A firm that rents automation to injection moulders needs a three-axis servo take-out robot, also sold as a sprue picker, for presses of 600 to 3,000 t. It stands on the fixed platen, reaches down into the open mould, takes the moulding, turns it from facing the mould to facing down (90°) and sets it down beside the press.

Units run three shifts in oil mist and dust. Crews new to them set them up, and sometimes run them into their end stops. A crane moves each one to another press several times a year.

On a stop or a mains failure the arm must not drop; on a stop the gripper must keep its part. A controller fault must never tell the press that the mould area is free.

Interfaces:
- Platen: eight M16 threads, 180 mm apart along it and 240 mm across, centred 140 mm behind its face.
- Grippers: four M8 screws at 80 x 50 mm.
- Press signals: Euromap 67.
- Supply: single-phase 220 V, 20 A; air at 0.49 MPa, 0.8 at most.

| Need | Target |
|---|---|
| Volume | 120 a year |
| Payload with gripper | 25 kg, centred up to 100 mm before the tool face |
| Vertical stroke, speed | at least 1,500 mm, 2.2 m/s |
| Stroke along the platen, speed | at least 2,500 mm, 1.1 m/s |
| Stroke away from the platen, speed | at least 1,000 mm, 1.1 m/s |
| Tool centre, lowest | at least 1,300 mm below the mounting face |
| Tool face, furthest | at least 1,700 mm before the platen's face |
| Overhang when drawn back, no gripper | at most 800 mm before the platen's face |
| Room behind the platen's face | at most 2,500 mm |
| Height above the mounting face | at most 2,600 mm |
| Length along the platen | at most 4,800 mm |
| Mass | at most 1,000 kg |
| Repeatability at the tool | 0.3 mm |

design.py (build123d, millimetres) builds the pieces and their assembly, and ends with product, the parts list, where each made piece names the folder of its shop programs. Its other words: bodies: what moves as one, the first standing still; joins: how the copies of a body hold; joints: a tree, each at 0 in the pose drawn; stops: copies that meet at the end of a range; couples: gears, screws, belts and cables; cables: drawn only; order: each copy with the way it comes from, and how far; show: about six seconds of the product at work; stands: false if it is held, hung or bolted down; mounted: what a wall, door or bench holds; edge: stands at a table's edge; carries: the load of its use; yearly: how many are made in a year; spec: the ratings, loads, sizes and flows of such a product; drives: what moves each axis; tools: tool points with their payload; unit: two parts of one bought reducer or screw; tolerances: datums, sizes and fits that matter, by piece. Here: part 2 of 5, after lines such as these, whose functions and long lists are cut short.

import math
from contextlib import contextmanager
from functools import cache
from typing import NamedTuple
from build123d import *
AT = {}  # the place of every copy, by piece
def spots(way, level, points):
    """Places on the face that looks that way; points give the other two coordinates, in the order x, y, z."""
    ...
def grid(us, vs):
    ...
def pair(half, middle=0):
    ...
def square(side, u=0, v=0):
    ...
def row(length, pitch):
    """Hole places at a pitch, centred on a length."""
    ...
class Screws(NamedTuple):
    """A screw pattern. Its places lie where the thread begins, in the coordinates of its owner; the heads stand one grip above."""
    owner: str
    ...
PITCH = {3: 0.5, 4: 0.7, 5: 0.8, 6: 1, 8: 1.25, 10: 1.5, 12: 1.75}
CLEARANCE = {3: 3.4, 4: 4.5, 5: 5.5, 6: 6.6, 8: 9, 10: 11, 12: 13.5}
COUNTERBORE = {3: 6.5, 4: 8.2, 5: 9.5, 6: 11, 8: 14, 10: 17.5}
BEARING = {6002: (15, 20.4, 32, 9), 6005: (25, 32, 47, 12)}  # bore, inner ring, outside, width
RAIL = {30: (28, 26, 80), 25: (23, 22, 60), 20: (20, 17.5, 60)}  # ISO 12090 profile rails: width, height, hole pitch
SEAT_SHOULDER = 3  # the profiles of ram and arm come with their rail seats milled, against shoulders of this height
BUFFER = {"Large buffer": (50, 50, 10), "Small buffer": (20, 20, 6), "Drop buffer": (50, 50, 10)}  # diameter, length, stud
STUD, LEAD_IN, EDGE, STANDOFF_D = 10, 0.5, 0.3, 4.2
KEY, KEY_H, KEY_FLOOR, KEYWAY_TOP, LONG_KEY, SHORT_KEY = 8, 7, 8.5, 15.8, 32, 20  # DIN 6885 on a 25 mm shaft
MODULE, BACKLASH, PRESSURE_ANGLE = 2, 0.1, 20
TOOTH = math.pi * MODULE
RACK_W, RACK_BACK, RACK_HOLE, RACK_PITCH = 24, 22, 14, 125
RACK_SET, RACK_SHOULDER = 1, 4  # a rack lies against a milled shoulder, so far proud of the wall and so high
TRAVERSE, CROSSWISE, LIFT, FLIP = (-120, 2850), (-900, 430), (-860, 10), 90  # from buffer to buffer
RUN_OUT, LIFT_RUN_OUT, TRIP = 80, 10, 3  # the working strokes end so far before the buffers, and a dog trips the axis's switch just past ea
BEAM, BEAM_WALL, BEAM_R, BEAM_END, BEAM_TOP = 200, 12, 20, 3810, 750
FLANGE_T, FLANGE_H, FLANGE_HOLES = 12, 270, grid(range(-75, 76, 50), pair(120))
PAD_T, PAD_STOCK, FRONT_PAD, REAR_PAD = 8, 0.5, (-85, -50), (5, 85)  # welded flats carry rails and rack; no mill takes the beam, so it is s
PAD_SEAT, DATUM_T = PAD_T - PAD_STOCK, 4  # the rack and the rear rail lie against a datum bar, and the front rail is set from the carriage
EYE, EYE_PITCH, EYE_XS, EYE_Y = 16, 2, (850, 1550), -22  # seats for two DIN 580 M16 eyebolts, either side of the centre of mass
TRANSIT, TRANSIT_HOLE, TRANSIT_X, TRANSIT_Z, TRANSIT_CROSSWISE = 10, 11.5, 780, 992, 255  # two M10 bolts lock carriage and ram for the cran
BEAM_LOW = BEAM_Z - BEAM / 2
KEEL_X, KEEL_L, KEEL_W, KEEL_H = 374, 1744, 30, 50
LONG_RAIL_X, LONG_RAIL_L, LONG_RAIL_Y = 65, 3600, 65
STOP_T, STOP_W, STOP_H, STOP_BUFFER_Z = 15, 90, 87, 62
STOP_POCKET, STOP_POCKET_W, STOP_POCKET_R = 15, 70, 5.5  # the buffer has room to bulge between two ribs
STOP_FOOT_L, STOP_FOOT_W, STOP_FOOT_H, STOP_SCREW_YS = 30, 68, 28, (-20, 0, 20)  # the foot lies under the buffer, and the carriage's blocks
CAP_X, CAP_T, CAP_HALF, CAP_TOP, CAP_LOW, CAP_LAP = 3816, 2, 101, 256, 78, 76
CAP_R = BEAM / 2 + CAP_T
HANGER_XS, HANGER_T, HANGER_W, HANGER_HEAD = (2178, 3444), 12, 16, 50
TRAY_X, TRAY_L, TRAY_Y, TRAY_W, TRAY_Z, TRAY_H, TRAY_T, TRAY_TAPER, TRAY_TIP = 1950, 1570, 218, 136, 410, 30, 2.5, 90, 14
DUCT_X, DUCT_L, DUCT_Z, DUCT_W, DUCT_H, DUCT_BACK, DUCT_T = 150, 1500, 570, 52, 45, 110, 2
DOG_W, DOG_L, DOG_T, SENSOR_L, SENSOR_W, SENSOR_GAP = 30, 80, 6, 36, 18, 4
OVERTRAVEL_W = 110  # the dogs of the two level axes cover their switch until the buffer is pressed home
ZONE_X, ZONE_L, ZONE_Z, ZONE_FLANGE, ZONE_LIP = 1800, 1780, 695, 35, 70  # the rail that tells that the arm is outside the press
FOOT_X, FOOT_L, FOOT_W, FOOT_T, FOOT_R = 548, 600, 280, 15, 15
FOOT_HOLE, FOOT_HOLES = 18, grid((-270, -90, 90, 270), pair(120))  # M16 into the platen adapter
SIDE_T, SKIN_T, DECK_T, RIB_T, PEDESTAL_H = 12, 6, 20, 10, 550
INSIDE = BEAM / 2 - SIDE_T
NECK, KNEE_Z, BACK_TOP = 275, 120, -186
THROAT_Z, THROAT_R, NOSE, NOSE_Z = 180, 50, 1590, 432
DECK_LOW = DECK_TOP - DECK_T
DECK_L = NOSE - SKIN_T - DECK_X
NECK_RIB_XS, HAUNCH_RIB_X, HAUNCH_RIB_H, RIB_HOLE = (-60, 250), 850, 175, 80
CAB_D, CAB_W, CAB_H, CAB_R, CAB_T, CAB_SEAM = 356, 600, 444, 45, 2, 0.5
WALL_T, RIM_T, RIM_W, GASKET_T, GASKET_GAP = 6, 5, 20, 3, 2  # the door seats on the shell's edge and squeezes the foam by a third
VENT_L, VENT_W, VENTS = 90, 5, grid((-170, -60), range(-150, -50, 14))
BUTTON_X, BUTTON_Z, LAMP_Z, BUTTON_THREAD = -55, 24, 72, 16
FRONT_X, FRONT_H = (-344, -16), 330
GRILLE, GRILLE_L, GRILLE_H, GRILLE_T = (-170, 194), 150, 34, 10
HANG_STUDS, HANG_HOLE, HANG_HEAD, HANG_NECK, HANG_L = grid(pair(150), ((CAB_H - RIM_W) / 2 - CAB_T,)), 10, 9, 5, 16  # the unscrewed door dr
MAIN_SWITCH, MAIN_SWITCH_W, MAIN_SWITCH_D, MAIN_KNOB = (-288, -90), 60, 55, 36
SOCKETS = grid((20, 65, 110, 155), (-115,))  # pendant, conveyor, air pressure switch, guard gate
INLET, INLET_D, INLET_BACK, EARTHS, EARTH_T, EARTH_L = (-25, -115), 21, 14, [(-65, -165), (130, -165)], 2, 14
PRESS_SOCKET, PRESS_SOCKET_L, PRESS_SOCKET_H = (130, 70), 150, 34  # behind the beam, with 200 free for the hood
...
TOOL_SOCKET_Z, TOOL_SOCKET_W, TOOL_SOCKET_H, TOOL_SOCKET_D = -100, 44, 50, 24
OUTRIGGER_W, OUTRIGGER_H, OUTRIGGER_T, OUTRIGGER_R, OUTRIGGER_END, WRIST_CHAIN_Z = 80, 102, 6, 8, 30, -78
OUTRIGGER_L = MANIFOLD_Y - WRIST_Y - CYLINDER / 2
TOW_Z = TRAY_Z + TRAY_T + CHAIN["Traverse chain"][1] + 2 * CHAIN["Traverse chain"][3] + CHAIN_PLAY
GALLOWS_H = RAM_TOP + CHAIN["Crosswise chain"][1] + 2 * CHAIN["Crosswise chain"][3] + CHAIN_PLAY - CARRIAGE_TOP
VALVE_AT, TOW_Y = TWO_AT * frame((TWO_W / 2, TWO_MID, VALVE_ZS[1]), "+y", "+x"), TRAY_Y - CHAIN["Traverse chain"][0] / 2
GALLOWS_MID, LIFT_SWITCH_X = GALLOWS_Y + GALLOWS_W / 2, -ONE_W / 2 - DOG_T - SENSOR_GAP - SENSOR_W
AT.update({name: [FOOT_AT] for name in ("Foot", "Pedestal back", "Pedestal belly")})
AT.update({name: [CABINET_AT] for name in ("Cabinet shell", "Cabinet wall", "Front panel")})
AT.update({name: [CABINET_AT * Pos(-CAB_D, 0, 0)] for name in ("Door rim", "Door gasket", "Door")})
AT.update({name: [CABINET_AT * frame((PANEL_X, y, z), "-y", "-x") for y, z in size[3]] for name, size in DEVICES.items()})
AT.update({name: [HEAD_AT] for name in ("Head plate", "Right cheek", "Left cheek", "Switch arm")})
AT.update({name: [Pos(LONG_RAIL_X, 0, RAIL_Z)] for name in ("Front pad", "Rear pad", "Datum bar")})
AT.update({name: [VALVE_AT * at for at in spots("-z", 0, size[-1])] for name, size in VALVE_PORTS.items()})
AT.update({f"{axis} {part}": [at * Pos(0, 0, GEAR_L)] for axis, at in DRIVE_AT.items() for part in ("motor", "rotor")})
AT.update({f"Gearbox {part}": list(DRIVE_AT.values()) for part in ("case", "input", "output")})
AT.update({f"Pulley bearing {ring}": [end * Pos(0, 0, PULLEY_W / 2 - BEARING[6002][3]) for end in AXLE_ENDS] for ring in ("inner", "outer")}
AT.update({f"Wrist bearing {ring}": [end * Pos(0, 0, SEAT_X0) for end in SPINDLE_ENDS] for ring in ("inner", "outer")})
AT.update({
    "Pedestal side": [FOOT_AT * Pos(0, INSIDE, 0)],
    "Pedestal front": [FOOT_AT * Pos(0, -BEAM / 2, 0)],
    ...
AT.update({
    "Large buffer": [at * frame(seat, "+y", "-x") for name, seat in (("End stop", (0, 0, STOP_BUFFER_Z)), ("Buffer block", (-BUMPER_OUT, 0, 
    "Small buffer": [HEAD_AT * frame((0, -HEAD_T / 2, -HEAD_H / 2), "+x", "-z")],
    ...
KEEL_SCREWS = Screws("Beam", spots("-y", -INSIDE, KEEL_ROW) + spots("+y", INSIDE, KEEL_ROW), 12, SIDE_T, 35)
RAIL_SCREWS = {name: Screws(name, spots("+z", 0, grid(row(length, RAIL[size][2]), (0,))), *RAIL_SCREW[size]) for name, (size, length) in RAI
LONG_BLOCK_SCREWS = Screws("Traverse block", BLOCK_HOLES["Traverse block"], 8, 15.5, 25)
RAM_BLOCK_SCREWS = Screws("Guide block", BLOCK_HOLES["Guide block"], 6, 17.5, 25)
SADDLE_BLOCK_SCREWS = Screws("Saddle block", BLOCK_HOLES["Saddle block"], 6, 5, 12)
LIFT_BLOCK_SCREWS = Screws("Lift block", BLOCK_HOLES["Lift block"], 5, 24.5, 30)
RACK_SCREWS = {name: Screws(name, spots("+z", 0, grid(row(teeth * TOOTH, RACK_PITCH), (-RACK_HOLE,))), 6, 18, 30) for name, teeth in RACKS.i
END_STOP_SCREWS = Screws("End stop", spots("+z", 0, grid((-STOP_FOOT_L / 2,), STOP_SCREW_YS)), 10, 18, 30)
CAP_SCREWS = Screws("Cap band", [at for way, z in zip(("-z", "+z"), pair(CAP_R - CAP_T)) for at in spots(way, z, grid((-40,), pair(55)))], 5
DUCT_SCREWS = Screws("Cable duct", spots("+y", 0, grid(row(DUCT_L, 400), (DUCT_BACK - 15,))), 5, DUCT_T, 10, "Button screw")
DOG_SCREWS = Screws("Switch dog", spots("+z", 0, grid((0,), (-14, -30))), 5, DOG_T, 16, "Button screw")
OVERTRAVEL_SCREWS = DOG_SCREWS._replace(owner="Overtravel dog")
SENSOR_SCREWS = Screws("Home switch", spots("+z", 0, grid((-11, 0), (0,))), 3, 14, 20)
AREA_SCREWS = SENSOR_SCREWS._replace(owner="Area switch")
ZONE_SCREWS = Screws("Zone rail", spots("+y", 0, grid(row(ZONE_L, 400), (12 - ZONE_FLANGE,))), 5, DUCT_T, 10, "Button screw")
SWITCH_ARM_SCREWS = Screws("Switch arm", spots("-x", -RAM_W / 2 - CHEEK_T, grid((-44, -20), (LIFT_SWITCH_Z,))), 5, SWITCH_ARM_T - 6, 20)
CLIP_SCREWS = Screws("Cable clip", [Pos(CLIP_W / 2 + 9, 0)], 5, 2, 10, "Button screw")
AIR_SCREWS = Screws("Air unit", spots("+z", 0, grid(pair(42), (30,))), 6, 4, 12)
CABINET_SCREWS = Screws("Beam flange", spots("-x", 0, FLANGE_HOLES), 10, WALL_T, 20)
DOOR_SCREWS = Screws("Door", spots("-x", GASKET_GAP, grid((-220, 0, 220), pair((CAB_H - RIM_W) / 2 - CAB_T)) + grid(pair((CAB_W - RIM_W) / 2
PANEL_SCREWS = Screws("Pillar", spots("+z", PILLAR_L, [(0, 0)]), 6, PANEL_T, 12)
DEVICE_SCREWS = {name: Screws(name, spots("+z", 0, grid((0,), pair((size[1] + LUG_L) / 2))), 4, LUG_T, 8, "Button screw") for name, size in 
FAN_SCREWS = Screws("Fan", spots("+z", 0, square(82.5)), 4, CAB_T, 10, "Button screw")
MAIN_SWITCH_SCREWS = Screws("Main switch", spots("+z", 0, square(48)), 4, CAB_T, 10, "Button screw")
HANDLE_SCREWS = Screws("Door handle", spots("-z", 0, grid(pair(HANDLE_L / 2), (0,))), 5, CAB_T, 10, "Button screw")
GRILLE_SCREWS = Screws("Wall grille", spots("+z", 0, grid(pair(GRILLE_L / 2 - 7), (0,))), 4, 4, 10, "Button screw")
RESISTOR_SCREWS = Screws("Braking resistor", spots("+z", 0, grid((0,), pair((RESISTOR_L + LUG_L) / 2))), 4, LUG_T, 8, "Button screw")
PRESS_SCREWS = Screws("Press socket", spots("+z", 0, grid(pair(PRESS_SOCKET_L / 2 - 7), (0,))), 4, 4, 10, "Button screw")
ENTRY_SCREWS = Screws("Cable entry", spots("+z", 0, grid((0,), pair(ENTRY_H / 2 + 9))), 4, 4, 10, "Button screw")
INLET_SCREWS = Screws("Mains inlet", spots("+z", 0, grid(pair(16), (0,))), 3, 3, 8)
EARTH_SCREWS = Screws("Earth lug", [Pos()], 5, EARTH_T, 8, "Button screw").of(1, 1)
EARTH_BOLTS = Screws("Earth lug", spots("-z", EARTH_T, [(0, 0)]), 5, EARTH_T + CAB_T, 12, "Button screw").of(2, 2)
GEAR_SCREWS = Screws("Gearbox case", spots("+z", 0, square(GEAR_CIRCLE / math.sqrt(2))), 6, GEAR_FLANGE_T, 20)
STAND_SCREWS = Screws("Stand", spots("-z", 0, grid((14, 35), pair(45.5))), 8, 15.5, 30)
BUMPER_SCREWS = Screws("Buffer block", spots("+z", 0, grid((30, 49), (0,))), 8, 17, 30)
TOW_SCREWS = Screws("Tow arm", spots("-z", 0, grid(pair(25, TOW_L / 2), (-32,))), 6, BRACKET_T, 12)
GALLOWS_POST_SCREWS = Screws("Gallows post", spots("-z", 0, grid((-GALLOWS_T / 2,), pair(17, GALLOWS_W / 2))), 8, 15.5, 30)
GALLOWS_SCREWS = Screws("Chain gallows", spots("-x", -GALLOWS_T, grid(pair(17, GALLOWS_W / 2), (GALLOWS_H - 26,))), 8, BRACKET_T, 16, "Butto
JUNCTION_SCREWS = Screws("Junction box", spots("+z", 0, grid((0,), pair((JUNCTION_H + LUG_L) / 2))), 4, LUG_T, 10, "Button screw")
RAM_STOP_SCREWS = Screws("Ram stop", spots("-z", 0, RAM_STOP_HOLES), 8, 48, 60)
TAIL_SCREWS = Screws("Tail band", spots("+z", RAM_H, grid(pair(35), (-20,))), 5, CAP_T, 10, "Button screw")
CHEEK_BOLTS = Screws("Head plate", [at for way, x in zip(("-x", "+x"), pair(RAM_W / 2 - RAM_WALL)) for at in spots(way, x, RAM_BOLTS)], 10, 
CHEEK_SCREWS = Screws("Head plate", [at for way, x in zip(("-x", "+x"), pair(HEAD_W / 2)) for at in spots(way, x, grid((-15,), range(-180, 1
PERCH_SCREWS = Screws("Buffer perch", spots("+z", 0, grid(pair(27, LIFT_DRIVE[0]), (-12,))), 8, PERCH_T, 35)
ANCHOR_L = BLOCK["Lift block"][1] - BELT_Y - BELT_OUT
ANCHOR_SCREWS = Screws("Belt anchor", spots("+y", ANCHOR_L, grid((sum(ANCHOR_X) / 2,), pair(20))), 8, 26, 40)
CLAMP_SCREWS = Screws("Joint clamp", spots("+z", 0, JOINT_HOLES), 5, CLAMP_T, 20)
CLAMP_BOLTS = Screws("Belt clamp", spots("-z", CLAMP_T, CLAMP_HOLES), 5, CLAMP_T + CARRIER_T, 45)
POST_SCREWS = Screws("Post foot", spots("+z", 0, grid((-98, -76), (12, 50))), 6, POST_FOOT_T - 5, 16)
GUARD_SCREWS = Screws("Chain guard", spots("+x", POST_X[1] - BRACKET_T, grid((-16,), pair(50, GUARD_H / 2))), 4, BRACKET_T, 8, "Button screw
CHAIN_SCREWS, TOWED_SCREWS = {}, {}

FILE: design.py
for chain_name, sheet, screw_length, towed_sheet in (("Traverse chain", TRAY_T, 16, BRACKET_T), ("Crosswise chain", 0, 10, BRACKET_T), ("Lift chain", GUARD_T, 16, 0), ("Wrist chain", OUTRIGGER_T, 20, 0)):
    chain_w, chain_h, link, bend_r, anchored_run, free_run = CHAIN[chain_name]
    towed_y = 2 * bend_r - CHAIN_BOW.get(chain_name, 0) + chain_h / 2 + CHAIN_PLAY + towed_sheet
    foot_side = CHAIN_FOOT.get(chain_name, -1)
    CHAIN_SCREWS[chain_name] = Screws(chain_name, spots("-y" if foot_side > 0 else "+y", foot_side * (chain_h / 2 + sheet), grid((link / 2,), pair(chain_w / 4))), 5, CHAIN_BAR + sheet, screw_length, "Button screw")
    TOWED_SCREWS[chain_name] = Screws(chain_name, spots("-y", towed_y, grid((anchored_run - free_run + link / 4,), pair(chain_w / 4))), 5, CHAIN_BAR + CHAIN_PLAY + towed_sheet, 16, "Button screw")
END_HOLES = grid(pair(61), (-36, -76))
LOWER_END_SCREWS = Screws("Lower end plate", spots("-z", END_T, END_HOLES), 6, 3.5, 16)
UPPER_END_SCREWS = Screws("Upper end plate", spots("+z", 0, END_HOLES), 6, END_T, 25)
BAR_SCREWS = Screws("Stop bar", spots("+y", 0, grid(pair(LIFT_RAIL_X + 1), (0,))), 8, 28, 40)
DOWN_STOP_SCREWS = Screws("Down stop", spots("+y", 0, grid(pair(LIFT_RAIL_X), range(-82, 3, 28))), 6, 18, 30)
SADDLE_SCREWS = Screws("Saddle", spots("-y", 0, grid((20, 44), (11, 160, 215, 270))), 6, 5, 16)
FORK_SCREWS = Screws("Pulley fork", spots("-z", 0, FORK_STUDS), 6, BRACKET_T, 12)
AXLE_SCREWS = Screws("Axle", spots("-z", -FORK_W / 2, [(0, 0)]) + spots("+z", FORK_W / 2, [(0, 0)]), 8, BRACKET_T, 16, "Button screw")
CARRIER_SCREWS = Screws("Belt carrier", spots("-y", 0, grid(pair(20), (-18, -48))), 6, TWO_D, 80)
BOX_SCREWS = Screws("Slotted box", spots("+x", 0, grid((42,), (-40, -160))), 5, BOX_T, 8, "Button screw")
SEAT_SCREWS = Screws("Chain seat", spots("-y", 0, grid((60, 105), (0,))), 5, BOX_T, 10, "Button screw")
VALVE_SCREWS = Screws("Valve terminal", spots("+z", 0, [(18 * side, y + 17 * side) for y, side in grid(STATIONS, (-1, 1))]), 4, VALVE_T, 30)
SHELF_SCREWS = Screws("Boot shelf", spots("-x", 0, grid(pair(20, TWO_MID - BOOT_Y), (30, SHELF_H - 12))), 4, SHELF_T, 10, "Button screw")
BOOT_SCREWS = Screws("Hose boot", spots("+z", 0, grid(pair(18), (0,))), 5, SHELF_T, 16, "Button screw")
SPIGOT_Y = TWO_Y - TWO_BACK - WRIST_Y
SPIGOT_SCREWS = Screws("Wrist adapter", spots("+y", SPIGOT_Y, SPIGOT_HOLES), 8, TWO_BACK, 25)
ADAPTER_SCREWS = Screws("Cylinder", spots("+z", CYLINDER_L, square(CYLINDER_BOLTS)), 10, 9, 25)
CYLINDER_SCREWS = Screws("Cylinder", spots("-z", 0, square(CYLINDER_BOLTS)), 10, 54, 70)
NECK_SCREWS = Screws("Wrist neck", spots("+z", 0, grid((-30, 0, 30), pair(NECK_Y[1] - 8))), 6, NECK_FOOT, 30)
REED_SCREWS = Screws("Reed switch", spots("+z", 0, grid(pair(16), (0,))), 3, 4, 8)
COVER_SCREWS = Screws("Bearing cover", spots("+z", 0, square(58)), 4, 3.5, 12)
SHAFT_SCREWS = Screws("Wrist shaft", spots("-z", -SHAFT_HALF, [(0, 0)]) + spots("+z", SHAFT_HALF, [(0, 0)]), 8, LEVER_X + LEVER_T + WASHER_T - SHAFT_HALF, 16, "Button screw")
TOOL_SCREWS = Screws("Wrist lever", spots("+x", TOOL_BACK, grid(pair(20), (LEVER_T / 2,))), 8, TOOL_T - 9, 20)
OUTRIGGER_SCREWS = Screws("Outrigger", spots("+y", -OUTRIGGER_L, grid(pair(15), (-90,))), 6, OUTRIGGER_T, 16)
MANIFOLD_SCREWS = Screws("Manifold", spots("+z", 0, grid(pair(19), (0,))), 4, OUTRIGGER_T, 16)
TOOL_SOCKET_SCREWS = Screws("Tool socket", spots("+z", 0, grid((0,), pair((TOOL_SOCKET_H + LUG_L) / 2))), 4, LUG_T, 10, "Button screw")
AT["Nut M5"] = [at * Rot(180, 0, 0) for bolts in (CLAMP_BOLTS, CHAIN_SCREWS["Traverse chain"], CHAIN_SCREWS["Lift chain"], EARTH_BOLTS) for at in bolts.in_product()]


# ================================================================ features
def outline(points):
    """A sketch through corners (u, v) or (u, v, radius)."""
    with BuildSketch(mode=Mode.PRIVATE) as sketch:
        Polygon(*[p[:2] for p in points], align=None)
        for u, v, radius in (p for p in points if len(p) == 3):
            fillet(sketch.vertices().sort_by_distance((u, v, 0))[0], radius)
    return sketch.sketch


def rectangle(us, vs, radius=0):
    corners = [(us[0], vs[0]), (us[1], vs[0]), (us[1], vs[1]), (us[0], vs[1])]
    return [(*corner, radius) for corner in corners] if radius else corners


def mirrored(points):
    """Half an outline, completed across u = 0."""
    return [*points, *((-u, *rest) for u, *rest in reversed(points))]


def octagon(side, cut):
    half = side / 2
    return mirrored([(half - cut, -half), (half, cut - half), (half, half - cut), (half - cut, half)])


def folded(points, t):
    """The section of a bent sheet that lies to the left of a line. A corner's third number is its radius on that line; else the inside radius is t."""
    line = [Vector(p[:2]) for p in points]
    normals = [Vector(0, 0, 1).cross((b - a).normalized()) for a, b in zip(line, line[1:])]
    near, far = [], []
    for k, (point, before, after) in enumerate(zip(line, normals[:1] + normals, normals + normals[-1:])):
        other = point + (before + after) * (t / (1 + before.dot(after)))
        left = before.cross(after).Z > 0
        radius = points[k][2] if len(points[k]) == 3 else 2 * t if left else t
        bent = 0 < k < len(line) - 1
        near.append((point.X, point.Y, radius)[:2 + bent])
        far.append((other.X, other.Y, radius - t if left else radius + t)[:2 + bent])
    return near + far[::-1]


def prism(axis, span, section, mode=Mode.ADD):
    """Extrudes a sketch or an outline over a span of an axis; its coordinates are the other two, in the order x, y, z."""
    plane = {"x": Plane.YZ.offset(span[0]), "y": Plane.XZ.offset(-span[1]), "z": Plane.XY.offset(span[0])}[axis]
    extrude(plane * (outline(section) if isinstance(section, list) else section), span[1] - span[0], dir=plane.z_dir, mode=mode)

def turned(points, mode=Mode.ADD):
    """Revolves an outline of (radius, z) about z."""
    revolve((Plane.XZ * outline(points)).faces(), Axis.Z, mode=mode)


def boss(d, z0, z1, places=(Pos(),), mode=Mode.ADD):
    with Locations(*[at * Pos(0, 0, (z0 + z1) / 2) for at in places]):
        Cylinder(d / 2, z1 - z0, mode=mode)


def bore(d, z0, z1, places=(Pos(),)):
    boss(d, z0, z1, places, Mode.SUBTRACT)


def lead_in(d, places):
    with Locations(*[at * Pos(0, 0, -LEAD_IN / 2) for at in places]):
        Cone(d / 2, d / 2 + LEAD_IN, LEAD_IN, mode=Mode.SUBTRACT)


def hexagon(flats):
    return [(flats / math.sqrt(3) * math.cos(k * math.pi / 3), flats / math.sqrt(3) * math.sin(k * math.pi / 3)) for k in range(6)]


def clear(screws, piece=None, sunk_in=0):
    """Clearance holes, counterbored down to the heads in a piece that is sunk_in thick."""
    bore(CLEARANCE[screws.m], 0, screws.grip, screws.seen_by(piece))
    if sunk_in:
        bore(COUNTERBORE[screws.m], screws.grip, sunk_in, screws.seen_by(piece))


def thread_depth(engaged, pitch):
    return math.ceil(engaged + 1.5 * pitch)


def blind_thread(m, engaged, places, pitch=None):
    pitch = pitch or PITCH[m]
    depth = thread_depth(engaged, pitch)
    bore(m, -depth, 0, places)
    bore(round(m - pitch + 0.01, 1), -depth - math.ceil(2 * pitch), 0, places)


def tap(screws, piece=None, through=0):
    """Tapped holes: blind, or through a wall of that thickness."""
    if through:
        bore(screws.m, -through, 0, screws.seen_by(piece))
    else:
        blind_thread(screws.m, screws.length - screws.grip, screws.seen_by(piece))


def gear(teeth):
    """An involute spur gear's section, with a tooth on +x."""
    pitch_r, angle = teeth * MODULE / 2, math.radians(PRESSURE_ANGLE)
    base, root, tip = pitch_r * math.cos(angle), pitch_r - 1.25 * MODULE, pitch_r + MODULE

    def flank(r, tooth, side):
        roll = math.acos(min(base / r, 1))
        half = (TOOTH / 2 - BACKLASH) / (2 * pitch_r) + math.tan(angle) - angle - math.tan(roll) + roll
        return Vector(r, 0).rotate(Axis.Z, 360 * tooth / teeth + side * math.degrees(half))

    with BuildSketch(mode=Mode.PRIVATE) as sketch:
        with BuildLine():
            for k in range(teeth):
                for side in (-1, 1):
                    Line(flank(root, k, side), flank(base, k, side))
                    ThreePointArc(*(flank(r, k, side) for r in (base, pitch_r, tip)))
                RadiusArc(flank(tip, k, 1), flank(tip, k, -1), tip)
                RadiusArc(flank(root, k + 1, -1), flank(root, k, 1), root)
        make_face()
    return sketch.sketch


def tooth_gap(u):
    """The corners of a rack's gap at u; the pitch line is v = 0, and the teeth point to +v."""
    slope, half = math.tan(math.radians(PRESSURE_ANGLE)), TOOTH / 4
    return [(u + side * (half + v * slope), v) for side, v in ((-1, MODULE), (-1, -1.25 * MODULE), (1, -1.25 * MODULE), (1, MODULE))]


def keyed_bore(z0, z1, d=SHAFT):
    bore(d, z0, z1)
    lead_in(d, spots("-z", z0, [(0, 0)]) + spots("+z", z1, [(0, 0)]))
    prism("z", (z0, z1), rectangle((0, KEYWAY_TOP), pair(KEY / 2)), Mode.SUBTRACT)


def seen_by(piece, other):
    """The places of another piece's copies, in a piece's own coordinates."""
    return [AT[piece][0].inverse() * at for at in AT[other]]


def slots(points, length, width, angle=0):
    with BuildSketch(mode=Mode.PRIVATE) as sketch:
        with Locations(*points):
            SlotOverall(length, width, angle)
    return sketch.sketch


def sleeve(inside, outside, z0, z1, edge=LEAD_IN):
    """A turned ring or, with no inside, a pin, with its outer edges broken."""
    r = outside / 2
    turned([(inside / 2, z0), (r - edge, z0), (r, z0 + edge), (r, z1 - edge), (r - edge, z1), (inside / 2, z1)])


# ================================================================ pedestal
BACK_LINE = [(BACK_TOP, PEDESTAL_H), (-NECK, KNEE_Z, 300), (-NECK, FOOT_T)]
BELLY_LINE = [(NECK, FOOT_T), (NECK, THROAT_Z, THROAT_R), (NOSE, NOSE_Z, 14), (NOSE, PEDESTAL_H)]


@cache
def make_foot():
    with BuildPart() as foot:
        with BuildSketch():
            RectangleRounded(FOOT_L, FOOT_W, FOOT_R)
            with Locations(*FOOT_HOLES):
                Circle(FOOT_HOLE / 2, mode=Mode.SUBTRACT)
        extrude(amount=FOOT_T)
    return foot.part


@cache
def make_pedestal_side():
    with BuildPart() as side:
        prism("y", (0, SIDE_T), BACK_LINE + BELLY_LINE)
        clear(KEEL_SCREWS, "Pedestal side")
        tap(AIR_SCREWS, "Pedestal side", SIDE_T)
    return side.part


@cache
def make_pedestal_front():
    with BuildPart() as side:
        prism("y", (0, SIDE_T), BACK_LINE + BELLY_LINE)
        clear(KEEL_SCREWS, "Pedestal front")
    return side.part


@cache
def make_pedestal_back():
    with BuildPart() as back:
        prism("y", pair(INSIDE), folded(BACK_LINE, SKIN_T))
    return back.part


@cache
def make_pedestal_belly():
    with BuildPart() as belly:
        prism("y", pair(INSIDE), folded(BELLY_LINE, SKIN_T))
    return belly.part


@cache
def make_deck():
    with BuildPart() as deck:  # the beam's keels stand on it
        Box(DECK_L, 2 * INSIDE, DECK_T, align=(Align.MIN, Align.CENTER, Align.MIN))
        with Locations(*grid(row(DECK_L, 450), (0,))):
            Hole(RIB_HOLE / 4)
    return deck.part


def rib(height):
    with BuildPart() as plate:
        with BuildSketch():
            Rectangle(2 * INSIDE, height)
            Circle(RIB_HOLE / 2, mode=Mode.SUBTRACT)
        extrude(amount=RIB_T)
    return plate.part


@cache
def make_neck_rib():
    return rib(DECK_LOW - FOOT_T)


@cache
def make_haunch_rib():
    return rib(HAUNCH_RIB_H)


# ================================================================ traverse beam
@cache
def make_beam():
    with BuildPart() as beam:
        with BuildSketch(Plane.YZ.offset(FLANGE_T)):
            RectangleRounded(BEAM, BEAM, BEAM_R)
            RectangleRounded(BEAM - 2 * BEAM_WALL, BEAM - 2 * BEAM_WALL, BEAM_R - BEAM_WALL, mode=Mode.SUBTRACT)
        extrude(amount=BEAM_END - FLANGE_T)
        for screws in (RAIL_SCREWS["Traverse rail"], RACK_SCREWS["Traverse rack"], END_STOP_SCREWS, CAP_SCREWS, DUCT_SCREWS, ZONE_SCREWS, OVERTRAVEL_SCREWS.of(1, 2)):
            tap(screws, "Beam", PAD_SEAT + BEAM_WALL)
        bore(EYE, -BEAM_WALL, 0, spots("+z", BEAM / 2, grid(EYE_XS, (EYE_Y,))))
        bore(TRANSIT, -BEAM_WALL, 0, spots("+z", BEAM / 2, [(TRANSIT_X, EYE_Y)]))
    return beam.part


DATUM = (TRAVERSE_DRIVE[1] + PINION_R + RACK_BACK, LONG_RAIL_Y - RAIL[30][0] / 2)  # from the rack's back to the rear rail


@cache
def make_front_pad():
    with BuildPart() as pad:
        prism("x", (0, LONG_RAIL_L), rectangle(FRONT_PAD, (-PAD_SEAT, 0)))
        tap(RAIL_SCREWS["Traverse rail"].of(1, 1), "Front pad", PAD_SEAT)
    return pad.part


@cache
def make_rear_pad():
    with BuildPart() as pad:
        prism("x", (0, LONG_RAIL_L), rectangle(REAR_PAD, (-PAD_SEAT, 0)))
        prism("x", (0, LONG_RAIL_L), rectangle(DATUM, (0, PAD_STOCK)))
        for screws in (RAIL_SCREWS["Traverse rail"].of(2, 2), RACK_SCREWS["Traverse rack"]):
            tap(screws, "Rear pad", PAD_SEAT)
    return pad.part


@cache
def make_datum_bar():
    with BuildPart() as bar:
        prism("x", (0, LONG_RAIL_L), rectangle(DATUM, (PAD_STOCK, PAD_STOCK + DATUM_T)))
    return bar.part


@cache
def make_beam_flange():
    with BuildPart() as flange:
        with BuildSketch(Plane.YZ):
            RectangleRounded(BEAM, FLANGE_H, 6)
        extrude(amount=FLANGE_T)
        tap(CABINET_SCREWS, through=FLANGE_T)
    return flange.part


@cache
def make_keel():
    with BuildPart() as keel:
        Box(KEEL_L, KEEL_W, KEEL_H, align=(Align.MIN, Align.CENTER, Align.CENTER))
        tap(KEEL_SCREWS, "Keel", KEEL_W)
    return keel.part


@cache
def make_hanger():
    half, top, end = HANGER_W / 2, BEAM_LOW - TRAY_Z, TRAY_Y + TRAY_W / 2
    with BuildPart() as hanger:
        prism("x", (0, HANGER_T), [(-half, top), (-half, -HANGER_W, 4), (end, -HANGER_W, 4), (end, 0), (half, 0, 8), (half, top - 6, 8), (HANGER_HEAD, top - 6), (HANGER_HEAD, top)])
    return hanger.part


@cache
def make_tray():
    with BuildPart() as tray:
        prism("x", (0, TRAY_L), folded(mirrored([(-TRAY_W / 2, TRAY_H), (-TRAY_W / 2, 0)]), TRAY_T))
        prism("y", pair(TRAY_W), [(TRAY_L - TRAY_TAPER, TRAY_H), (TRAY_L, TRAY_TIP), (TRAY_L, TRAY_H)], Mode.SUBTRACT)
        clear(CHAIN_SCREWS["Traverse chain"], "Tray")
    return tray.part


@cache
def make_cable_duct():
    with BuildPart() as duct:
        prism("x", (0, DUCT_L), folded([(0, DUCT_BACK), (0, 0), (DUCT_W, 0), (DUCT_W, DUCT_H)], DUCT_T))
        clear(DUCT_SCREWS)
    return duct.part


@cache
def make_zone_rail():
    reach = TOW_Y - SENSOR_W - SENSOR_GAP - DUCT_T - BEAM / 2
    with BuildPart() as rail:
        prism("x", (0, ZONE_L), folded([(reach, ZONE_LIP), (reach, 0), (0, 0), (0, -ZONE_FLANGE)], DUCT_T))
        clear(ZONE_SCREWS)
    return rail.part


@cache
def make_end_stop():
    with BuildPart() as stop:
        prism("x", (-STOP_POCKET, STOP_T), rectangle(pair(STOP_W / 2), (0, STOP_H)))
        prism("x", (-STOP_POCKET, 0), mirrored([(STOP_POCKET_W / 2, STOP_FOOT_H, STOP_POCKET_R), (STOP_POCKET_W / 2, STOP_H)]), Mode.SUBTRACT)
        prism("x", (-STOP_FOOT_L, 0), rectangle(pair(STOP_FOOT_W / 2), (0, STOP_FOOT_H)))
        clear(END_STOP_SCREWS, sunk_in=STOP_FOOT_H)
        bore(BUFFER["Large buffer"][2], -STOP_T, 0, spots("-x", 0, [(0, STOP_BUFFER_Z)]))
    return stop.part


def dog_plate(width):
    with BuildPart() as dog:
        with BuildSketch():
            RectangleRounded(width, DOG_L, 2)
        extrude(amount=DOG_T)
        clear(DOG_SCREWS)
    return dog.part


@cache
def make_switch_dog():
    return dog_plate(DOG_W)


@cache
def make_overtravel_dog():
    return dog_plate(OVERTRAVEL_W)


@cache
def make_cap_side():
    with BuildPart() as side:
        with BuildSketch(Plane.XZ):
            with BuildLine():
                Polyline((0, CAP_R), (-CAP_TOP, CAP_R), (-CAP_LOW, -CAP_R), (0, -CAP_R))
                ThreePointArc((0, -CAP_R), (CAP_R, 0), (0, CAP_R))
            make_face()
        extrude(amount=-CAP_T)
    return side.part


@cache
def make_cap_band():
    with BuildPart() as band:
        with BuildSketch(Plane.XZ):
            with Locations((-CAP_LAP, 0)):
                SlotCenterToCenter(2 * CAP_LAP, 2 * CAP_R)
                SlotCenterToCenter(2 * CAP_LAP, 2 * (CAP_R - CAP_T), mode=Mode.SUBTRACT)
        extrude(amount=CAP_HALF, both=True)
        split(bisect_by=Plane.YZ.offset(-CAP_LAP))
        clear(CAP_SCREWS)
    return band.part


# ================================================================ cabinet
def cabinet_outline(inset):
    return rectangle(pair(CAB_W / 2 - inset), pair(CAB_H / 2 - inset), CAB_R - inset)


ENTRY_WINDOW = rectangle(pair(ENTRY_W / 2, ENTRY[0]), pair(ENTRY_H / 2, ENTRY[1]), 5)


@cache
def make_cabinet_shell():
    with BuildPart() as shell:
        prism("x", (-CAB_D, 0), folded(mirrored([(CAB_SEAM / 2, -CAB_H / 2), (CAB_W / 2, -CAB_H / 2, CAB_R), (CAB_W / 2, CAB_H / 2, CAB_R)]), CAB_T))
        bore(BUTTON_THREAD + 0.3, -CAB_T, 0, spots("-y", -CAB_W / 2, grid((BUTTON_X,), (BUTTON_Z, LAMP_Z))))
        prism("y", (CAB_W / 2 - CAB_T, CAB_W / 2), slots([(FAN[0], FAN[1] + z) for z in FAN_SLOTS], 68, VENT_W), Mode.SUBTRACT)
        bore(MAIN_KNOB + 1, 0, CAB_T, seen_by("Cabinet shell", "Main switch"))
        for screws in (FAN_SCREWS, MAIN_SWITCH_SCREWS):
            clear(screws, "Cabinet shell")
    return shell.part


@cache
def make_front_panel():
    with BuildPart() as panel:
        prism("y", (-CAB_W / 2 - CAB_T, -CAB_W / 2), rectangle(FRONT_X, pair(FRONT_H / 2), 4))
        bore(BUTTON_THREAD + 0.3, 0, CAB_T, spots("-y", -CAB_W / 2, grid((BUTTON_X,), (BUTTON_Z, LAMP_Z))))
    return panel.part


@cache
def make_cabinet_wall():
    with BuildPart() as wall:
        prism("x", (-WALL_T, 0), cabinet_outline(CAB_T))
        prism("x", (-WALL_T, 0), ENTRY_WINDOW, Mode.SUBTRACT)
        prism("x", (-WALL_T, 0), rectangle(pair(PRESS_SOCKET_L / 2 - 18, PRESS_SOCKET[0]), pair(PRESS_SOCKET_H / 2 - 6, PRESS_SOCKET[1]), 3), Mode.SUBTRACT)
        prism("x", (-WALL_T, 0), rectangle(pair(GRILLE_L / 2 - 18, GRILLE[0]), pair(GRILLE_H / 2 - 6, GRILLE[1]), 3), Mode.SUBTRACT)
        bore(BUTTON_THREAD, -WALL_T, 0, spots("+x", 0, SOCKETS))
        bore(PANEL_SCREWS.m, -WALL_T, 0, spots("+x", 0, PILLARS))
        clear(CABINET_SCREWS, "Cabinet wall")
        bore(INLET_D + 0.5, -WALL_T, 0, spots("+x", 0, [INLET]))
        for screws in (PRESS_SCREWS, ENTRY_SCREWS, INLET_SCREWS, EARTH_SCREWS, GRILLE_SCREWS, RESISTOR_SCREWS):
            tap(screws, "Cabinet wall", WALL_T)
    return wall.part


@cache
def make_door_rim():
    with BuildPart() as rim:
        prism("x", (GASKET_GAP, GASKET_GAP + RIM_T), cabinet_outline(CAB_T))
        prism("x", (GASKET_GAP, GASKET_GAP + RIM_T), cabinet_outline(CAB_T + RIM_W), Mode.SUBTRACT)
        tap(DOOR_SCREWS, through=RIM_T)
        bore(HANG_NECK, -RIM_T, 0, seen_by("Door rim", "Hanging stud"))
    return rim.part


@cache
def make_door_gasket():
    with BuildPart() as gasket:
        prism("x", (0, GASKET_T), cabinet_outline(0))
        prism("x", (0, GASKET_T), cabinet_outline(CAB_T + RIM_W), Mode.SUBTRACT)
        bore(CLEARANCE[DOOR_SCREWS.m], -GASKET_T, GASKET_T, DOOR_SCREWS.places)
        bore(HANG_HOLE, 0, GASKET_T, spots("+x", 0, HANG_STUDS))
    return gasket.part


@cache
def make_door():
    span = (-CAB_T, 0)
    with BuildPart() as door:
        prism("x", span, cabinet_outline(0))
        prism("x", span, slots(VENTS, VENT_L, VENT_W), Mode.SUBTRACT)
        clear(DOOR_SCREWS)
        bore(HANG_HOLE, *span, spots("+x", 0, HANG_STUDS))
        for screws in (EARTH_BOLTS, HANDLE_SCREWS):
            clear(screws, "Door")
    return door.part


@cache
def make_panel():
    with BuildPart() as panel:
        prism("x", (0, PANEL_T), rectangle(PANEL_Y, pair(PANEL_H / 2), PANEL_R))
        prism("x", (0, PANEL_T), ENTRY_WINDOW, Mode.SUBTRACT)
        prism("x", (0, PANEL_T), rectangle(pair(WIRE_WAY_W / 2, WIRE_WAY[0]), pair(WIRE_WAY_H / 2, WIRE_WAY[1]), 8), Mode.SUBTRACT)
        bore(STANDOFF_D, -PANEL_T, 0, spots("-x", 0, [(BOARD[0] + y, BOARD[1] + z) for y, z in BOARD_HOLES]))  # for M3 press-in standoffs
        clear(PANEL_SCREWS, "Panel")
        for screws in DEVICE_SCREWS.values():
            tap(screws, "Panel", PANEL_T)
    return panel.part


@cache
def make_relay_board():
    with BuildPart() as board:
        with BuildSketch():
            Rectangle(BOARD_L, BOARD_W)
            with Locations(*BOARD_HOLES):
                Circle(1.6, mode=Mode.SUBTRACT)
        extrude(amount=BOARD_T)
    return board.part


# ================================================================ carriage
@cache
def make_carriage():
    seat = spots("+z", CARRIAGE_T, [(TRAVERSE_DRIVE[0] - CARRIAGE_X, TRAVERSE_DRIVE[1])])
    with BuildPart() as plate:
        with BuildSketch():
            RectangleRounded(CARRIAGE_L, CARRIAGE_W, 10)
        extrude(amount=CARRIAGE_T)
        bore(GEAR_PILOT, -CARRIAGE_T, 0, seat)
        lead_in(GEAR_PILOT, seat)
        for screws in (LONG_BLOCK_SCREWS, RAM_BLOCK_SCREWS, STAND_SCREWS, GALLOWS_POST_SCREWS):
            clear(screws, "Carriage", CARRIAGE_T)
        for screws in (GEAR_SCREWS.of(1, 1), BUMPER_SCREWS, TOW_SCREWS, SENSOR_SCREWS.of(1, 1)):
            tap(screws, "Carriage")
        bore(TRANSIT_HOLE, 0, CARRIAGE_T, [Pos(TRANSIT_X - CARRIAGE_X, EYE_Y)])
    return plate.part


@cache
def make_stand():
    half = GEAR_FLANGE / 2
    with BuildPart() as stand:
        prism("y", pair(STAND_W / 2), [(RELIEF_X, 0), (half, 0), (half, STAND_H), (-half, STAND_H), (-half, RELIEF_H), (RELIEF_X, RELIEF_H)])
        prism("x", pair(half), rectangle(pair(WINDOW_W / 2), pair(WINDOW_H / 2, WINDOW_Z), WINDOW_R), Mode.SUBTRACT)
        bore(STAND_BORE, WINDOW_Z, STAND_H)
        bore(GEAR_PILOT, STAND_H - STAND_PILOT, STAND_H)
        lead_in(GEAR_PILOT, [Pos(0, 0, STAND_H)])
        tap(GEAR_SCREWS.of(2, 2), "Stand")
        tap(STAND_SCREWS)
    return stand.part


@cache
def make_buffer_block():
    side = [(BUMPER_L, BUMPER_W / 2, 2), (-BUMPER_NECK, BUMPER_W / 2, BUMPER_R), (-BUMPER_NECK, BUMPER_FACE / 2, 2), (-BUMPER_OUT, BUMPER_FACE / 2, 2)]
    with BuildPart() as block:
        prism("z", pair(BUMPER_H), [*side, *((x, -y, r) for x, y, r in reversed(side))])
        prism("z", (-BUMPER_H, 0), rectangle((0, BUMPER_L), pair(BUMPER_W / 2)), Mode.SUBTRACT)
        clear(BUMPER_SCREWS, sunk_in=BUMPER_H)
        blind_thread(BUFFER["Large buffer"][2], STUD, spots("-x", -BUMPER_OUT, [(0, 0)]))
    return block.part


@cache
def make_tow_arm():
    low = TOW_Z - CARRIAGE_Z
    with BuildPart() as arm:
        prism("x", (0, TOW_L), folded([(-TOW_FOOT, -BRACKET_T), (0, -BRACKET_T), (0, low), (CHAIN["Traverse chain"][0], low)], BRACKET_T))
        clear(TOW_SCREWS)
        clear(TOWED_SCREWS["Traverse chain"], "Tow arm")
        tap(AREA_SCREWS.of(1, 1), "Tow arm", BRACKET_T)
    return arm.part


@cache
def make_gallows_post():
    with BuildPart() as post:
        prism("z", (0, GALLOWS_H - 2 * BRACKET_T), rectangle((-GALLOWS_T, 0), (0, GALLOWS_W)))
        for screws in (GALLOWS_POST_SCREWS, GALLOWS_SCREWS, JUNCTION_SCREWS, SENSOR_SCREWS.of(2, 2)):
            tap(screws, "Gallows post")
        bore(TRANSIT_HOLE, -GALLOWS_T, 0, spots("+x", 0, [(GALLOWS_W / 2, TRANSIT_Z - CARRIAGE_TOP)]))
    return post.part


@cache
def make_chain_gallows():
    top, lip, reach = GALLOWS_H, GALLOWS_H + BRACKET_T - GALLOWS_LIP, GALLOWS_REACH - BRACKET_T
    with BuildPart() as gallows:
        prism("y", (0, GALLOWS_L), folded([(-GALLOWS_T, lip), (-GALLOWS_T, top), (reach, top), (reach, lip)], BRACKET_T))
        clear(GALLOWS_SCREWS)
        clear(TOWED_SCREWS["Crosswise chain"], "Chain gallows")
    return gallows.part


@cache
def make_pinion():
    with BuildPart() as pinion:  # bonded on the keyed shaft, and clamped against its collar by a washer and an end screw
        prism("z", (TEETH_TO, TEETH_FROM), gear(PINION_TEETH))
        sleeve(0, PINION_HUB, TEETH_TO, SHOULDER)
        bore(PINION_RECESS, TEETH_TO, TEETH_TO + WASHER_T)
        keyed_bore(TEETH_TO + WASHER_T, SHOULDER, PINION_BORE)
    return pinion.part


# ================================================================ ram and head
RAM_SEAT_X, RACK_SEAT_X = RAM_RAIL_X - RAIL[25][0] / 2, RAM_W / 2 + RACK_SET

RAM_RIBS = mirrored([(-RAM_SEAT_X, 0), (-RAM_SEAT_X, -SEAT_SHOULDER), (RAM_RIB - RAM_SEAT_X, -SEAT_SHOULDER, 1), (RAM_RIB - RAM_SEAT_X, 0, 1)])
RAM_LEDGE = [(RAM_W / 2 + LEDGE, 0, 1), (RAM_W / 2 + LEDGE, RAM_FLOOR), (RACK_SEAT_X, RAM_FLOOR), (RACK_SEAT_X, RAM_FLOOR + RACK_SHOULDER), (RAM_W / 2, RAM_FLOOR + RACK_SHOULDER)]
RAM_SECTION = [(-RAM_W / 2, 0, 2), *RAM_RIBS, *RAM_LEDGE, (RAM_W / 2, RAM_H, 2), (-RAM_W / 2, RAM_H, 2)]
RAM_VOID = rectangle(pair(RAM_W / 2 - RAM_WALL), (RAM_FLOOR, RAM_H - RAM_WALL), 2)


@cache
def make_ram():
    with BuildPart() as ram:
        prism("y", (0, RAM_L), RAM_SECTION)
        prism("y", (0, RAM_L), RAM_VOID, Mode.SUBTRACT)
        for screws in (RAIL_SCREWS["Ram rail"], RACK_SCREWS["Crosswise rack"], RAM_STOP_SCREWS):
            tap(screws, "Ram", RAM_FLOOR)
        for screws in (TAIL_SCREWS, POST_SCREWS, CLIP_SCREWS, OVERTRAVEL_SCREWS.of(3, 4), CHAIN_SCREWS["Crosswise chain"]):
            tap(screws, "Ram", RAM_WALL)
        clear(CHEEK_BOLTS, "Ram")
        bore(DOWEL, -RAM_WALL, 0, seen_by("Ram", "Dowel"))
        bore(TRANSIT, -RAM_WALL, 0, spots("-x", -RAM_W / 2, [(GALLOWS_MID - TRANSIT_CROSSWISE - RAM_Y, TRANSIT_Z - RAM_Z)]))
    return ram.part


@cache
def make_ram_stop():
    with BuildPart() as stop:
        prism("z", (-RAM_STOP_H, 0), rectangle(pair(RAM_STOP_W / 2), pair(RAM_STOP_L / 2), 2))
        clear(RAM_STOP_SCREWS, sunk_in=RAM_STOP_H)
    return stop.part


@cache
def make_tail_side():
    with BuildPart() as side:
        prism("x", (0, CAP_T), TAIL)
    return side.part


@cache
def make_tail_band():
    with BuildPart() as band:
        prism("x", pair(TAIL_HALF), folded(TAIL[::-1], CAP_T))
        clear(TAIL_SCREWS)
    return band.part


@cache
def make_nut_plate():
    with BuildPart() as plate:
        prism("x", pair(NUT_PLATE_T / 2), rectangle(NUT_PLATE_Y, NUT_PLATE_Z, 5))
        tap(CHEEK_BOLTS, "Nut plate", NUT_PLATE_T)
        bore(DOWEL, *pair(NUT_PLATE_T / 2), spots("+x", 0, DOWELS))
    return plate.part


def cheek():
    with BuildPart() as plate:
        prism("x", (RAM_W / 2, RAM_W / 2 + CHEEK_T), CHEEK)
        prism("x", (RAM_W / 2, HEAD_W / 2), rectangle((CHEEK[0][0], 0), pair(HEAD_H / 2)), Mode.SUBTRACT)  # rebate for the head plate
        clear(CHEEK_BOLTS, sunk_in=RAM_WALL + CHEEK_T)
        clear(CHEEK_SCREWS)
        lower = spots("-x", RAM_W / 2, DOWELS[:1])
        bore(DOWEL, -DOWEL_DEPTH, 0, lower)
        bore(DOWEL - 0.2, -DOWEL_DEPTH - 2, 0, lower)
        lead_in(DOWEL, lower)
        prism("x", (RAM_W / 2, RAM_W / 2 + DOWEL_DEPTH), slots(DOWELS[1:], DOWEL_SLOT, DOWEL, 90), Mode.SUBTRACT)
        chamfer(plate.edges(Select.LAST).group_by(Axis.X)[0], LEAD_IN)
    return plate.part


@cache
def make_right_cheek():
    plain = cheek()
    with BuildPart() as right:
        add(plain)
        prism("y", pair(HEAD_H), rectangle((0, RAM_W / 2 + LEDGE + 0.5), (RAM_Z - HEAD_Z - 0.5, RAM_Z - HEAD_Z + RAM_FLOOR + RACK_SHOULDER + 0.5)), Mode.SUBTRACT)  # groove for the ram's ledge
    return right.part


@cache
def make_left_cheek():
    right = cheek()
    with BuildPart() as left:
        mirror(right, Plane.YZ)
        tap(SWITCH_ARM_SCREWS, through=CHEEK_LIP)
    return left.part


@cache
def make_switch_arm():
    cheek_x, zs = -RAM_W / 2 - CHEEK_T, pair(SWITCH_ARM_H / 2, LIFT_SWITCH_Z)
    with BuildPart() as arm:  # it holds the lift's two switches beside the path of their dogs
        prism("x", (cheek_x - SWITCH_ARM_T, cheek_x), rectangle(SWITCH_ARM_Y, zs, 3))
        prism("x", (LIFT_SWITCH_X, cheek_x), rectangle((SWITCH_ARM_Y[0], CHEEK[0][0]), zs), Mode.SUBTRACT)
        clear(SWITCH_ARM_SCREWS, sunk_in=SWITCH_ARM_T)
        for screws in (SENSOR_SCREWS.of(3, 3), AREA_SCREWS.of(2, 2)):
            tap(screws, "Switch arm", SWITCH_ARM_T)
    return arm.part


@cache
def make_head_plate():
    seat, half = spots("+y", -HEAD_POCKET, [LIFT_DRIVE]), GEAR_FLANGE / 2 + 0.5
    with BuildPart() as plate:
        prism("y", (-HEAD_T, 0), rectangle(pair(HEAD_W / 2), pair(HEAD_H / 2)))
        prism("y", (-HEAD_POCKET, 0), rectangle(pair(half, LIFT_DRIVE[0]), pair(half, LIFT_DRIVE[1]), HEAD_POCKET_R), Mode.SUBTRACT)
        bore(GEAR_PILOT, -HEAD_T, 0, seat)
        lead_in(GEAR_PILOT, seat)
        tap(GEAR_SCREWS.of(3, 3), "Head plate", HEAD_T)
        for screws in (LIFT_BLOCK_SCREWS, ANCHOR_SCREWS):
            clear(screws, "Head plate", HEAD_T)
        tap(PERCH_SCREWS, "Head plate", HEAD_H / 2 - LIFT_DRIVE[1] - half)
        tap(CHEEK_SCREWS)
        blind_thread(BUFFER["Small buffer"][2], STUD, spots("-z", -HEAD_H / 2, [(0, -HEAD_T / 2)]))
    return plate.part


@cache
def make_buffer_perch():
    with BuildPart() as perch:
        prism("z", (0, PERCH_T), PERCH)
        clear(PERCH_SCREWS)
        bore(BUFFER["Drop buffer"][2], 0, PERCH_T, [Pos(*PERCH_BUFFER)])
    return perch.part


@cache
def make_belt_anchor():
    with BuildPart() as anchor:
        prism("y", (0, ANCHOR_HEAD), rectangle(pair(CLAMP_W / 2), pair(JOINT_L / 2)))
        prism("y", (ANCHOR_HEAD, ANCHOR_L), rectangle(ANCHOR_X, pair(JOINT_L / 2)))
        tap(CLAMP_SCREWS, "Belt anchor")
        tap(ANCHOR_SCREWS)
    return anchor.part


def toothed_clamp(length, holes):
    with BuildPart() as clamp:
        prism("z", (0, CLAMP_T), rectangle(pair(CLAMP_W / 2), pair(length / 2), 2))
        prism("z", (0, BELT_T), rectangle(pair(BELT_W / 2 + 2.5), pair(length / 2)), Mode.SUBTRACT)
        with BuildSketch(Plane.XY.offset(BELT_T)):
            with GridLocations(0, BELT_PITCH, 1, length // BELT_PITCH):
                SlotOverall(BELT_W + 4, 5.2)  # for 8M teeth
        extrude(amount=BELT_TOOTH, mode=Mode.SUBTRACT)
        bore(CLEARANCE[CLAMP_SCREWS.m], 0, CLAMP_T, spots("+z", 0, holes))
    return clamp.part


@cache
def make_belt_clamp():
    return toothed_clamp(CLAMP_L, CLAMP_HOLES)


@cache
def make_joint_clamp():
    return toothed_clamp(JOINT_L, JOINT_HOLES)


@cache
def make_post_foot():
    (left, back), right, front = POST_FOOT, POST_X[1] + WELD_LAND, -POST_FLANGE - WELD_LAND
    with BuildPart() as foot:
        prism("z", (0, POST_FOOT_T), [(left, -WELD_LAND, 3), (20, -WELD_LAND, 5), (20, front, 3), (right, front, 3), (right, back, 3), (left, back, 3)])
        clear(POST_SCREWS, sunk_in=POST_FOOT_T)
    return foot.part


@cache
def make_chain_post():
    t, (left, right), (wide, high, middle) = BRACKET_T, POST_X, POST_WINDOW
    with BuildPart() as post:
        prism("z", (POST_FOOT_T, POST_H), folded([(right, -POST_FLANGE), (right, t), (left, t)], t))
        prism("y", (0, t), rectangle(pair(wide / 2), pair(high / 2, middle), 8), Mode.SUBTRACT)
        clear(GUARD_SCREWS, "Chain post")
    return post.part


@cache
def make_chain_guard():
    side, front, back, low = POST_X[1] - BRACKET_T, -CHAIN["Lift chain"][1] - GUARD_T, -BRACKET_T, GUARD_TAB_Z[1]
    with BuildPart() as guard:
        prism("z", GUARD_TAB_Z, folded([(POST_X[0], front), (side, front), (side, back)], GUARD_T))
        prism("x", (side - GUARD_T, side), [(back, low), (back, GUARD_H), (-GUARD_W, GUARD_H, 6), (-GUARD_W, 0, 6), (-GUARD_RELIEF, 0, 2), (-GUARD_RELIEF, low)])
        tap(GUARD_SCREWS, through=GUARD_T)
        clear(CHAIN_SCREWS["Lift chain"], "Chain guard")
    return guard.part


# ================================================================ first stage
ONE_IN = ONE_W / 2 - ONE_WALL
ONE_ROOM = [(ONE_IN - 9, FLANK, 1), (ONE_IN - 9, FLANK - 8, 2), (ONE_IN, FLANK - 8, 2), (ONE_IN, ONE_WEB - ONE_D + 12, 2), (ONE_IN - 12, ONE_WEB - ONE_D, 2)]
ONE_LEDGE = [(CHANNEL, LEDGE_Y + RACK_SHOULDER), (CHANNEL - RACK_SET, LEDGE_Y + RACK_SHOULDER), (CHANNEL - RACK_SET, LEDGE_Y), (CHANNEL - LEDGE, LEDGE_Y), (CHANNEL - LEDGE, FLANK, 1)]
ONE_OUTSIDE = mirrored([(-CHANNEL, 0), (-LIFT_SEAT_X, 0), (-LIFT_SEAT_X, SEAT_SHOULDER), (-ONE_W / 2, SEAT_SHOULDER, 2), (-ONE_W / 2, -ONE_D, 3)])
ONE_SECTION = [*ONE_LEDGE, *mirrored(ONE_ROOM), (-CHANNEL, FLANK, 1), *ONE_OUTSIDE]
ONE_VOIDS = [rectangle(pair(8, x), (FLANK + ONE_WALL, -ONE_WEB), 1) for x in pair(ONE_IN - 8)]


@cache
def make_first_stage():
    with BuildPart() as stage:
        prism("z", (0, ONE_L), ONE_SECTION)
        for void in ONE_VOIDS:
            prism("z", (0, ONE_L), void, Mode.SUBTRACT)
        for screws in (RAIL_SCREWS["Lift rail"], BAR_SCREWS, DOWN_STOP_SCREWS, SADDLE_SCREWS):
            tap(screws, "First stage", ONE_WEB)
        tap(RACK_SCREWS["Lift rack"], "First stage", LEDGE_Y - FLANK)
        tap(DOG_SCREWS, "First stage", ONE_WALL)
        for screws in (LOWER_END_SCREWS, UPPER_END_SCREWS):
            tap(screws, "First stage")
        bore(ACCESS, -2 * ONE_WEB, 0, spots("-y", -ONE_D, [(BELT_X + x, ANCHOR_Z + z + drop) for x, z in JOINT_HOLES for drop in (0, -LIFT[0] - LIFT_RUN_OUT)]))  # to reach the joint clamp; with the arm down they lie open
    return stage.part


def belt_ways(span, x=0, y=0):
    """A notch for each run of the belt."""
    for side in (-1, 1):
        prism("z", span, rectangle(pair(PULLEY_W / 2, x), pair(ONE_D / 2, y + side * (BELT_ROOM + ONE_D / 2)), 2), Mode.SUBTRACT)


def end_plate(screws, sunk_in):
    with BuildPart() as plate:
        prism("z", (0, END_T), rectangle(pair(ONE_W / 2), (-ONE_D, 0), 3))
        prism("z", (0, END_T), rectangle(pair(FORK_W / 2, BELT_X), (BELT_Y + FORK_Y[0], BELT_Y), 3))
        belt_ways((0, END_T), BELT_X, BELT_Y)
        clear(screws, sunk_in=sunk_in)
        tap(FORK_SCREWS, "Lower end plate", END_T)
    return plate.part


@cache
def make_lower_end_plate():
    return end_plate(LOWER_END_SCREWS, END_T)


@cache
def make_upper_end_plate():
    return end_plate(UPPER_END_SCREWS, 0)


@cache
def make_stop_bar():
    with BuildPart() as bar:
        prism("y", (0, BAR_D), rectangle(pair(BAR_HALF), pair(BAR_H / 2)))
        clear(BAR_SCREWS, sunk_in=BAR_D)
    return bar.part


@cache
def make_down_stop():
    with BuildPart() as stop:
        prism("y", (0, DOWN_STOP_T), mirrored([(CHANNEL, 0, 6), (CHANNEL, -DOWN_STOP_LEG, 2), (BAR_HALF, -DOWN_STOP_LEG, 2), (BAR_HALF, DOWN_STOP_H, 6)]))
        clear(DOWN_STOP_SCREWS, sunk_in=DOWN_STOP_T)
    return stop.part


@cache
def make_saddle():
    with BuildPart() as saddle:
        prism("y", (-SADDLE_T, 0), rectangle((0, SADDLE_W), (0, SADDLE_L), 2))
        clear(SADDLE_SCREWS, sunk_in=SADDLE_T)
        clear(SADDLE_BLOCK_SCREWS, "Saddle", SADDLE_T)
    return saddle.part


def clevis(span, height, axle):
    """A channel that opens downward and takes a pulley's axle."""
    prism("y", span, folded(mirrored([(-FORK_W / 2, -height), (-FORK_W / 2, -BRACKET_T)]), BRACKET_T))
    bore(CLEARANCE[FORK_SCREWS.m], -BRACKET_T, 0, spots("+z", 0, FORK_STUDS))
    bore(CLEARANCE[AXLE_SCREWS.m], -FORK_W, FORK_W, spots("+x", 0, [(0, -axle)]))


@cache
def make_pulley_fork():
    with BuildPart() as fork:
        clevis(FORK_Y, FORK_H, FORK_AXLE)
        belt_ways((-BRACKET_T, 0))
    return fork.part


@cache
def make_pulley_hood():
    with BuildPart() as hood:
        clevis(pair(HOOD_L / 2), HOOD_H, HOOD_AXLE)
    return hood.part


@cache
def make_axle():
    with BuildPart() as axle:
        sleeve(0, BEARING[6002][0], *pair(FORK_W / 2))
        tap(AXLE_SCREWS)
    return axle.part


@cache
def make_axle_spacer():
    with BuildPart() as spacer:
        sleeve(AXLE_SPACER_BORE, AXLE_SPACER_D, 0, AXLE_SPACER_L, EDGE)
    return spacer.part


# ================================================================ second stage
TWO_SECTION = rectangle(pair(TWO_W / 2), (-TWO_D, 0), 3)
TWO_VOID = rectangle(pair(TWO_W / 2 - TWO_WALL), (TWO_WALL - TWO_D, -TWO_BACK), 2)


@cache
def make_second_stage():
    with BuildPart() as stage:
        prism("z", (0, TWO_L), TWO_SECTION)
        prism("z", (0, TWO_L), TWO_VOID, Mode.SUBTRACT)
        tap(RAIL_SCREWS["Telescope rail"], "Second stage", TWO_BACK)
        for screws in (BOX_SCREWS, VALVE_SCREWS, SHELF_SCREWS):
            tap(screws, "Second stage", TWO_WALL)
        for screws in (CARRIER_SCREWS, SPIGOT_SCREWS):
            clear(screws, "Second stage")
        bore(GROMMET_HOLE, -TWO_WALL, 0, seen_by("Second stage", "Grommet"))
        for piece, (_, _, d, *_) in VALVE_PORTS.items():
            bore(d + PORT_PLAY, 0, TWO_WALL, seen_by("Second stage", piece))
        bore(HAND_HOLE, -TWO_WALL, 0, spots("-x", -TWO_W / 2, [(TWO_MID, VALVE_ZS[1] + z) for z in HAND_HOLE_ZS]))
    return stage.part


@cache
def make_top_plug():
    with BuildPart() as plug:
        prism("z", (0, PLUG_LID), TWO_SECTION)
        prism("z", (-PLUG_L, 0), rectangle(pair(TWO_W / 2 - TWO_WALL - 4 * SLIP), (TWO_WALL - TWO_D + 4 * SLIP, -TWO_BACK), 3))
        clear(CARRIER_SCREWS)
    return plug.part


@cache
def make_belt_carrier():
    (left, right), (low, top), half = pair(CLAMP_W / 2, RAM_X + BELT_X - TWO_X), pair(CLAMP_L / 2, CARRIER_CLAMP), TWO_W / 2 - 8
    with BuildPart() as carrier:
        prism("y", (0, CARRIER_T), [(-half, CARRIER_LOW, 3), (half, CARRIER_LOW, 3), (half, 0, 3), (right, 0, 10), (right, top, 2), (left, top, 2), (left, low, 3)])
        tap(CARRIER_SCREWS, through=CARRIER_T)
        clear(CLAMP_BOLTS, "Belt carrier")
    return carrier.part


@cache
def make_slotted_box():
    with BuildPart() as box:
        prism("z", (-BOX_H, 0), folded([(0, BOX_FLANGE), (0, 0), (BOX_W, 0), (BOX_W, BOX_LIP)], BOX_T))
        prism("y", (0, BOX_FLANGE), [(24, -BOX_H), (BOX_W, -BOX_H), (BOX_W, -BOX_SHORT), (BOX_W - 12, -BOX_SHORT)], Mode.SUBTRACT)
        prism("y", (0, BOX_T), slots(SLOTS, SLOT_L, SLOT_W, 35), Mode.SUBTRACT)
        clear(BOX_SCREWS)
        clear(SEAT_SCREWS, "Slotted box")
    return box.part


@cache
def make_chain_seat():
    chain = POST_Y - CHAIN["Lift chain"][1] + CHAIN_BOW["Lift chain"] - 2 * CHAIN["Lift chain"][3]
    with BuildPart() as seat:
        prism("y", (0, chain - CHAIN_PLAY - TWO_Y - BOX_Y - BOX_T), rectangle(SEAT_X, pair(SEAT_H / 2), 2))
        tap(SEAT_SCREWS)
        tap(TOWED_SCREWS["Lift chain"], "Chain seat")
    return seat.part


@cache
def make_boot_shelf():
    with BuildPart() as shelf:
        prism("y", pair(SHELF_W / 2, TWO_MID - BOOT_Y), folded([(BOOT_X, 0), (0, 0), (0, SHELF_H)], SHELF_T))
        prism("z", (0, SHELF_T), rectangle(pair(BOOT_TOP / 2 + 6, BOOT_X), pair(BOOT_TOP / 2 + 2), 8))
        clear(SHELF_SCREWS)
        clear(BOOT_SCREWS, "Boot shelf")
    return shelf.part


# ================================================================ wrist
@cache
def make_wrist_adapter():
    with BuildPart() as adapter:
        prism("z", (-ADAPTER_T, 0), rectangle(pair(ADAPTER_W / 2), pair(ADAPTER_W / 2), CYLINDER_R))
        prism("z", (0, SPIGOT_H), rectangle(pair(SPIGOT_W / 2), (SPIGOT_Y + TWO_BACK + TWO_WALL - TWO_D + 5 * SLIP, SPIGOT_Y), 3))
        clear(ADAPTER_SCREWS, "Wrist adapter", ADAPTER_T)
        tap(SPIGOT_SCREWS)
    return adapter.part
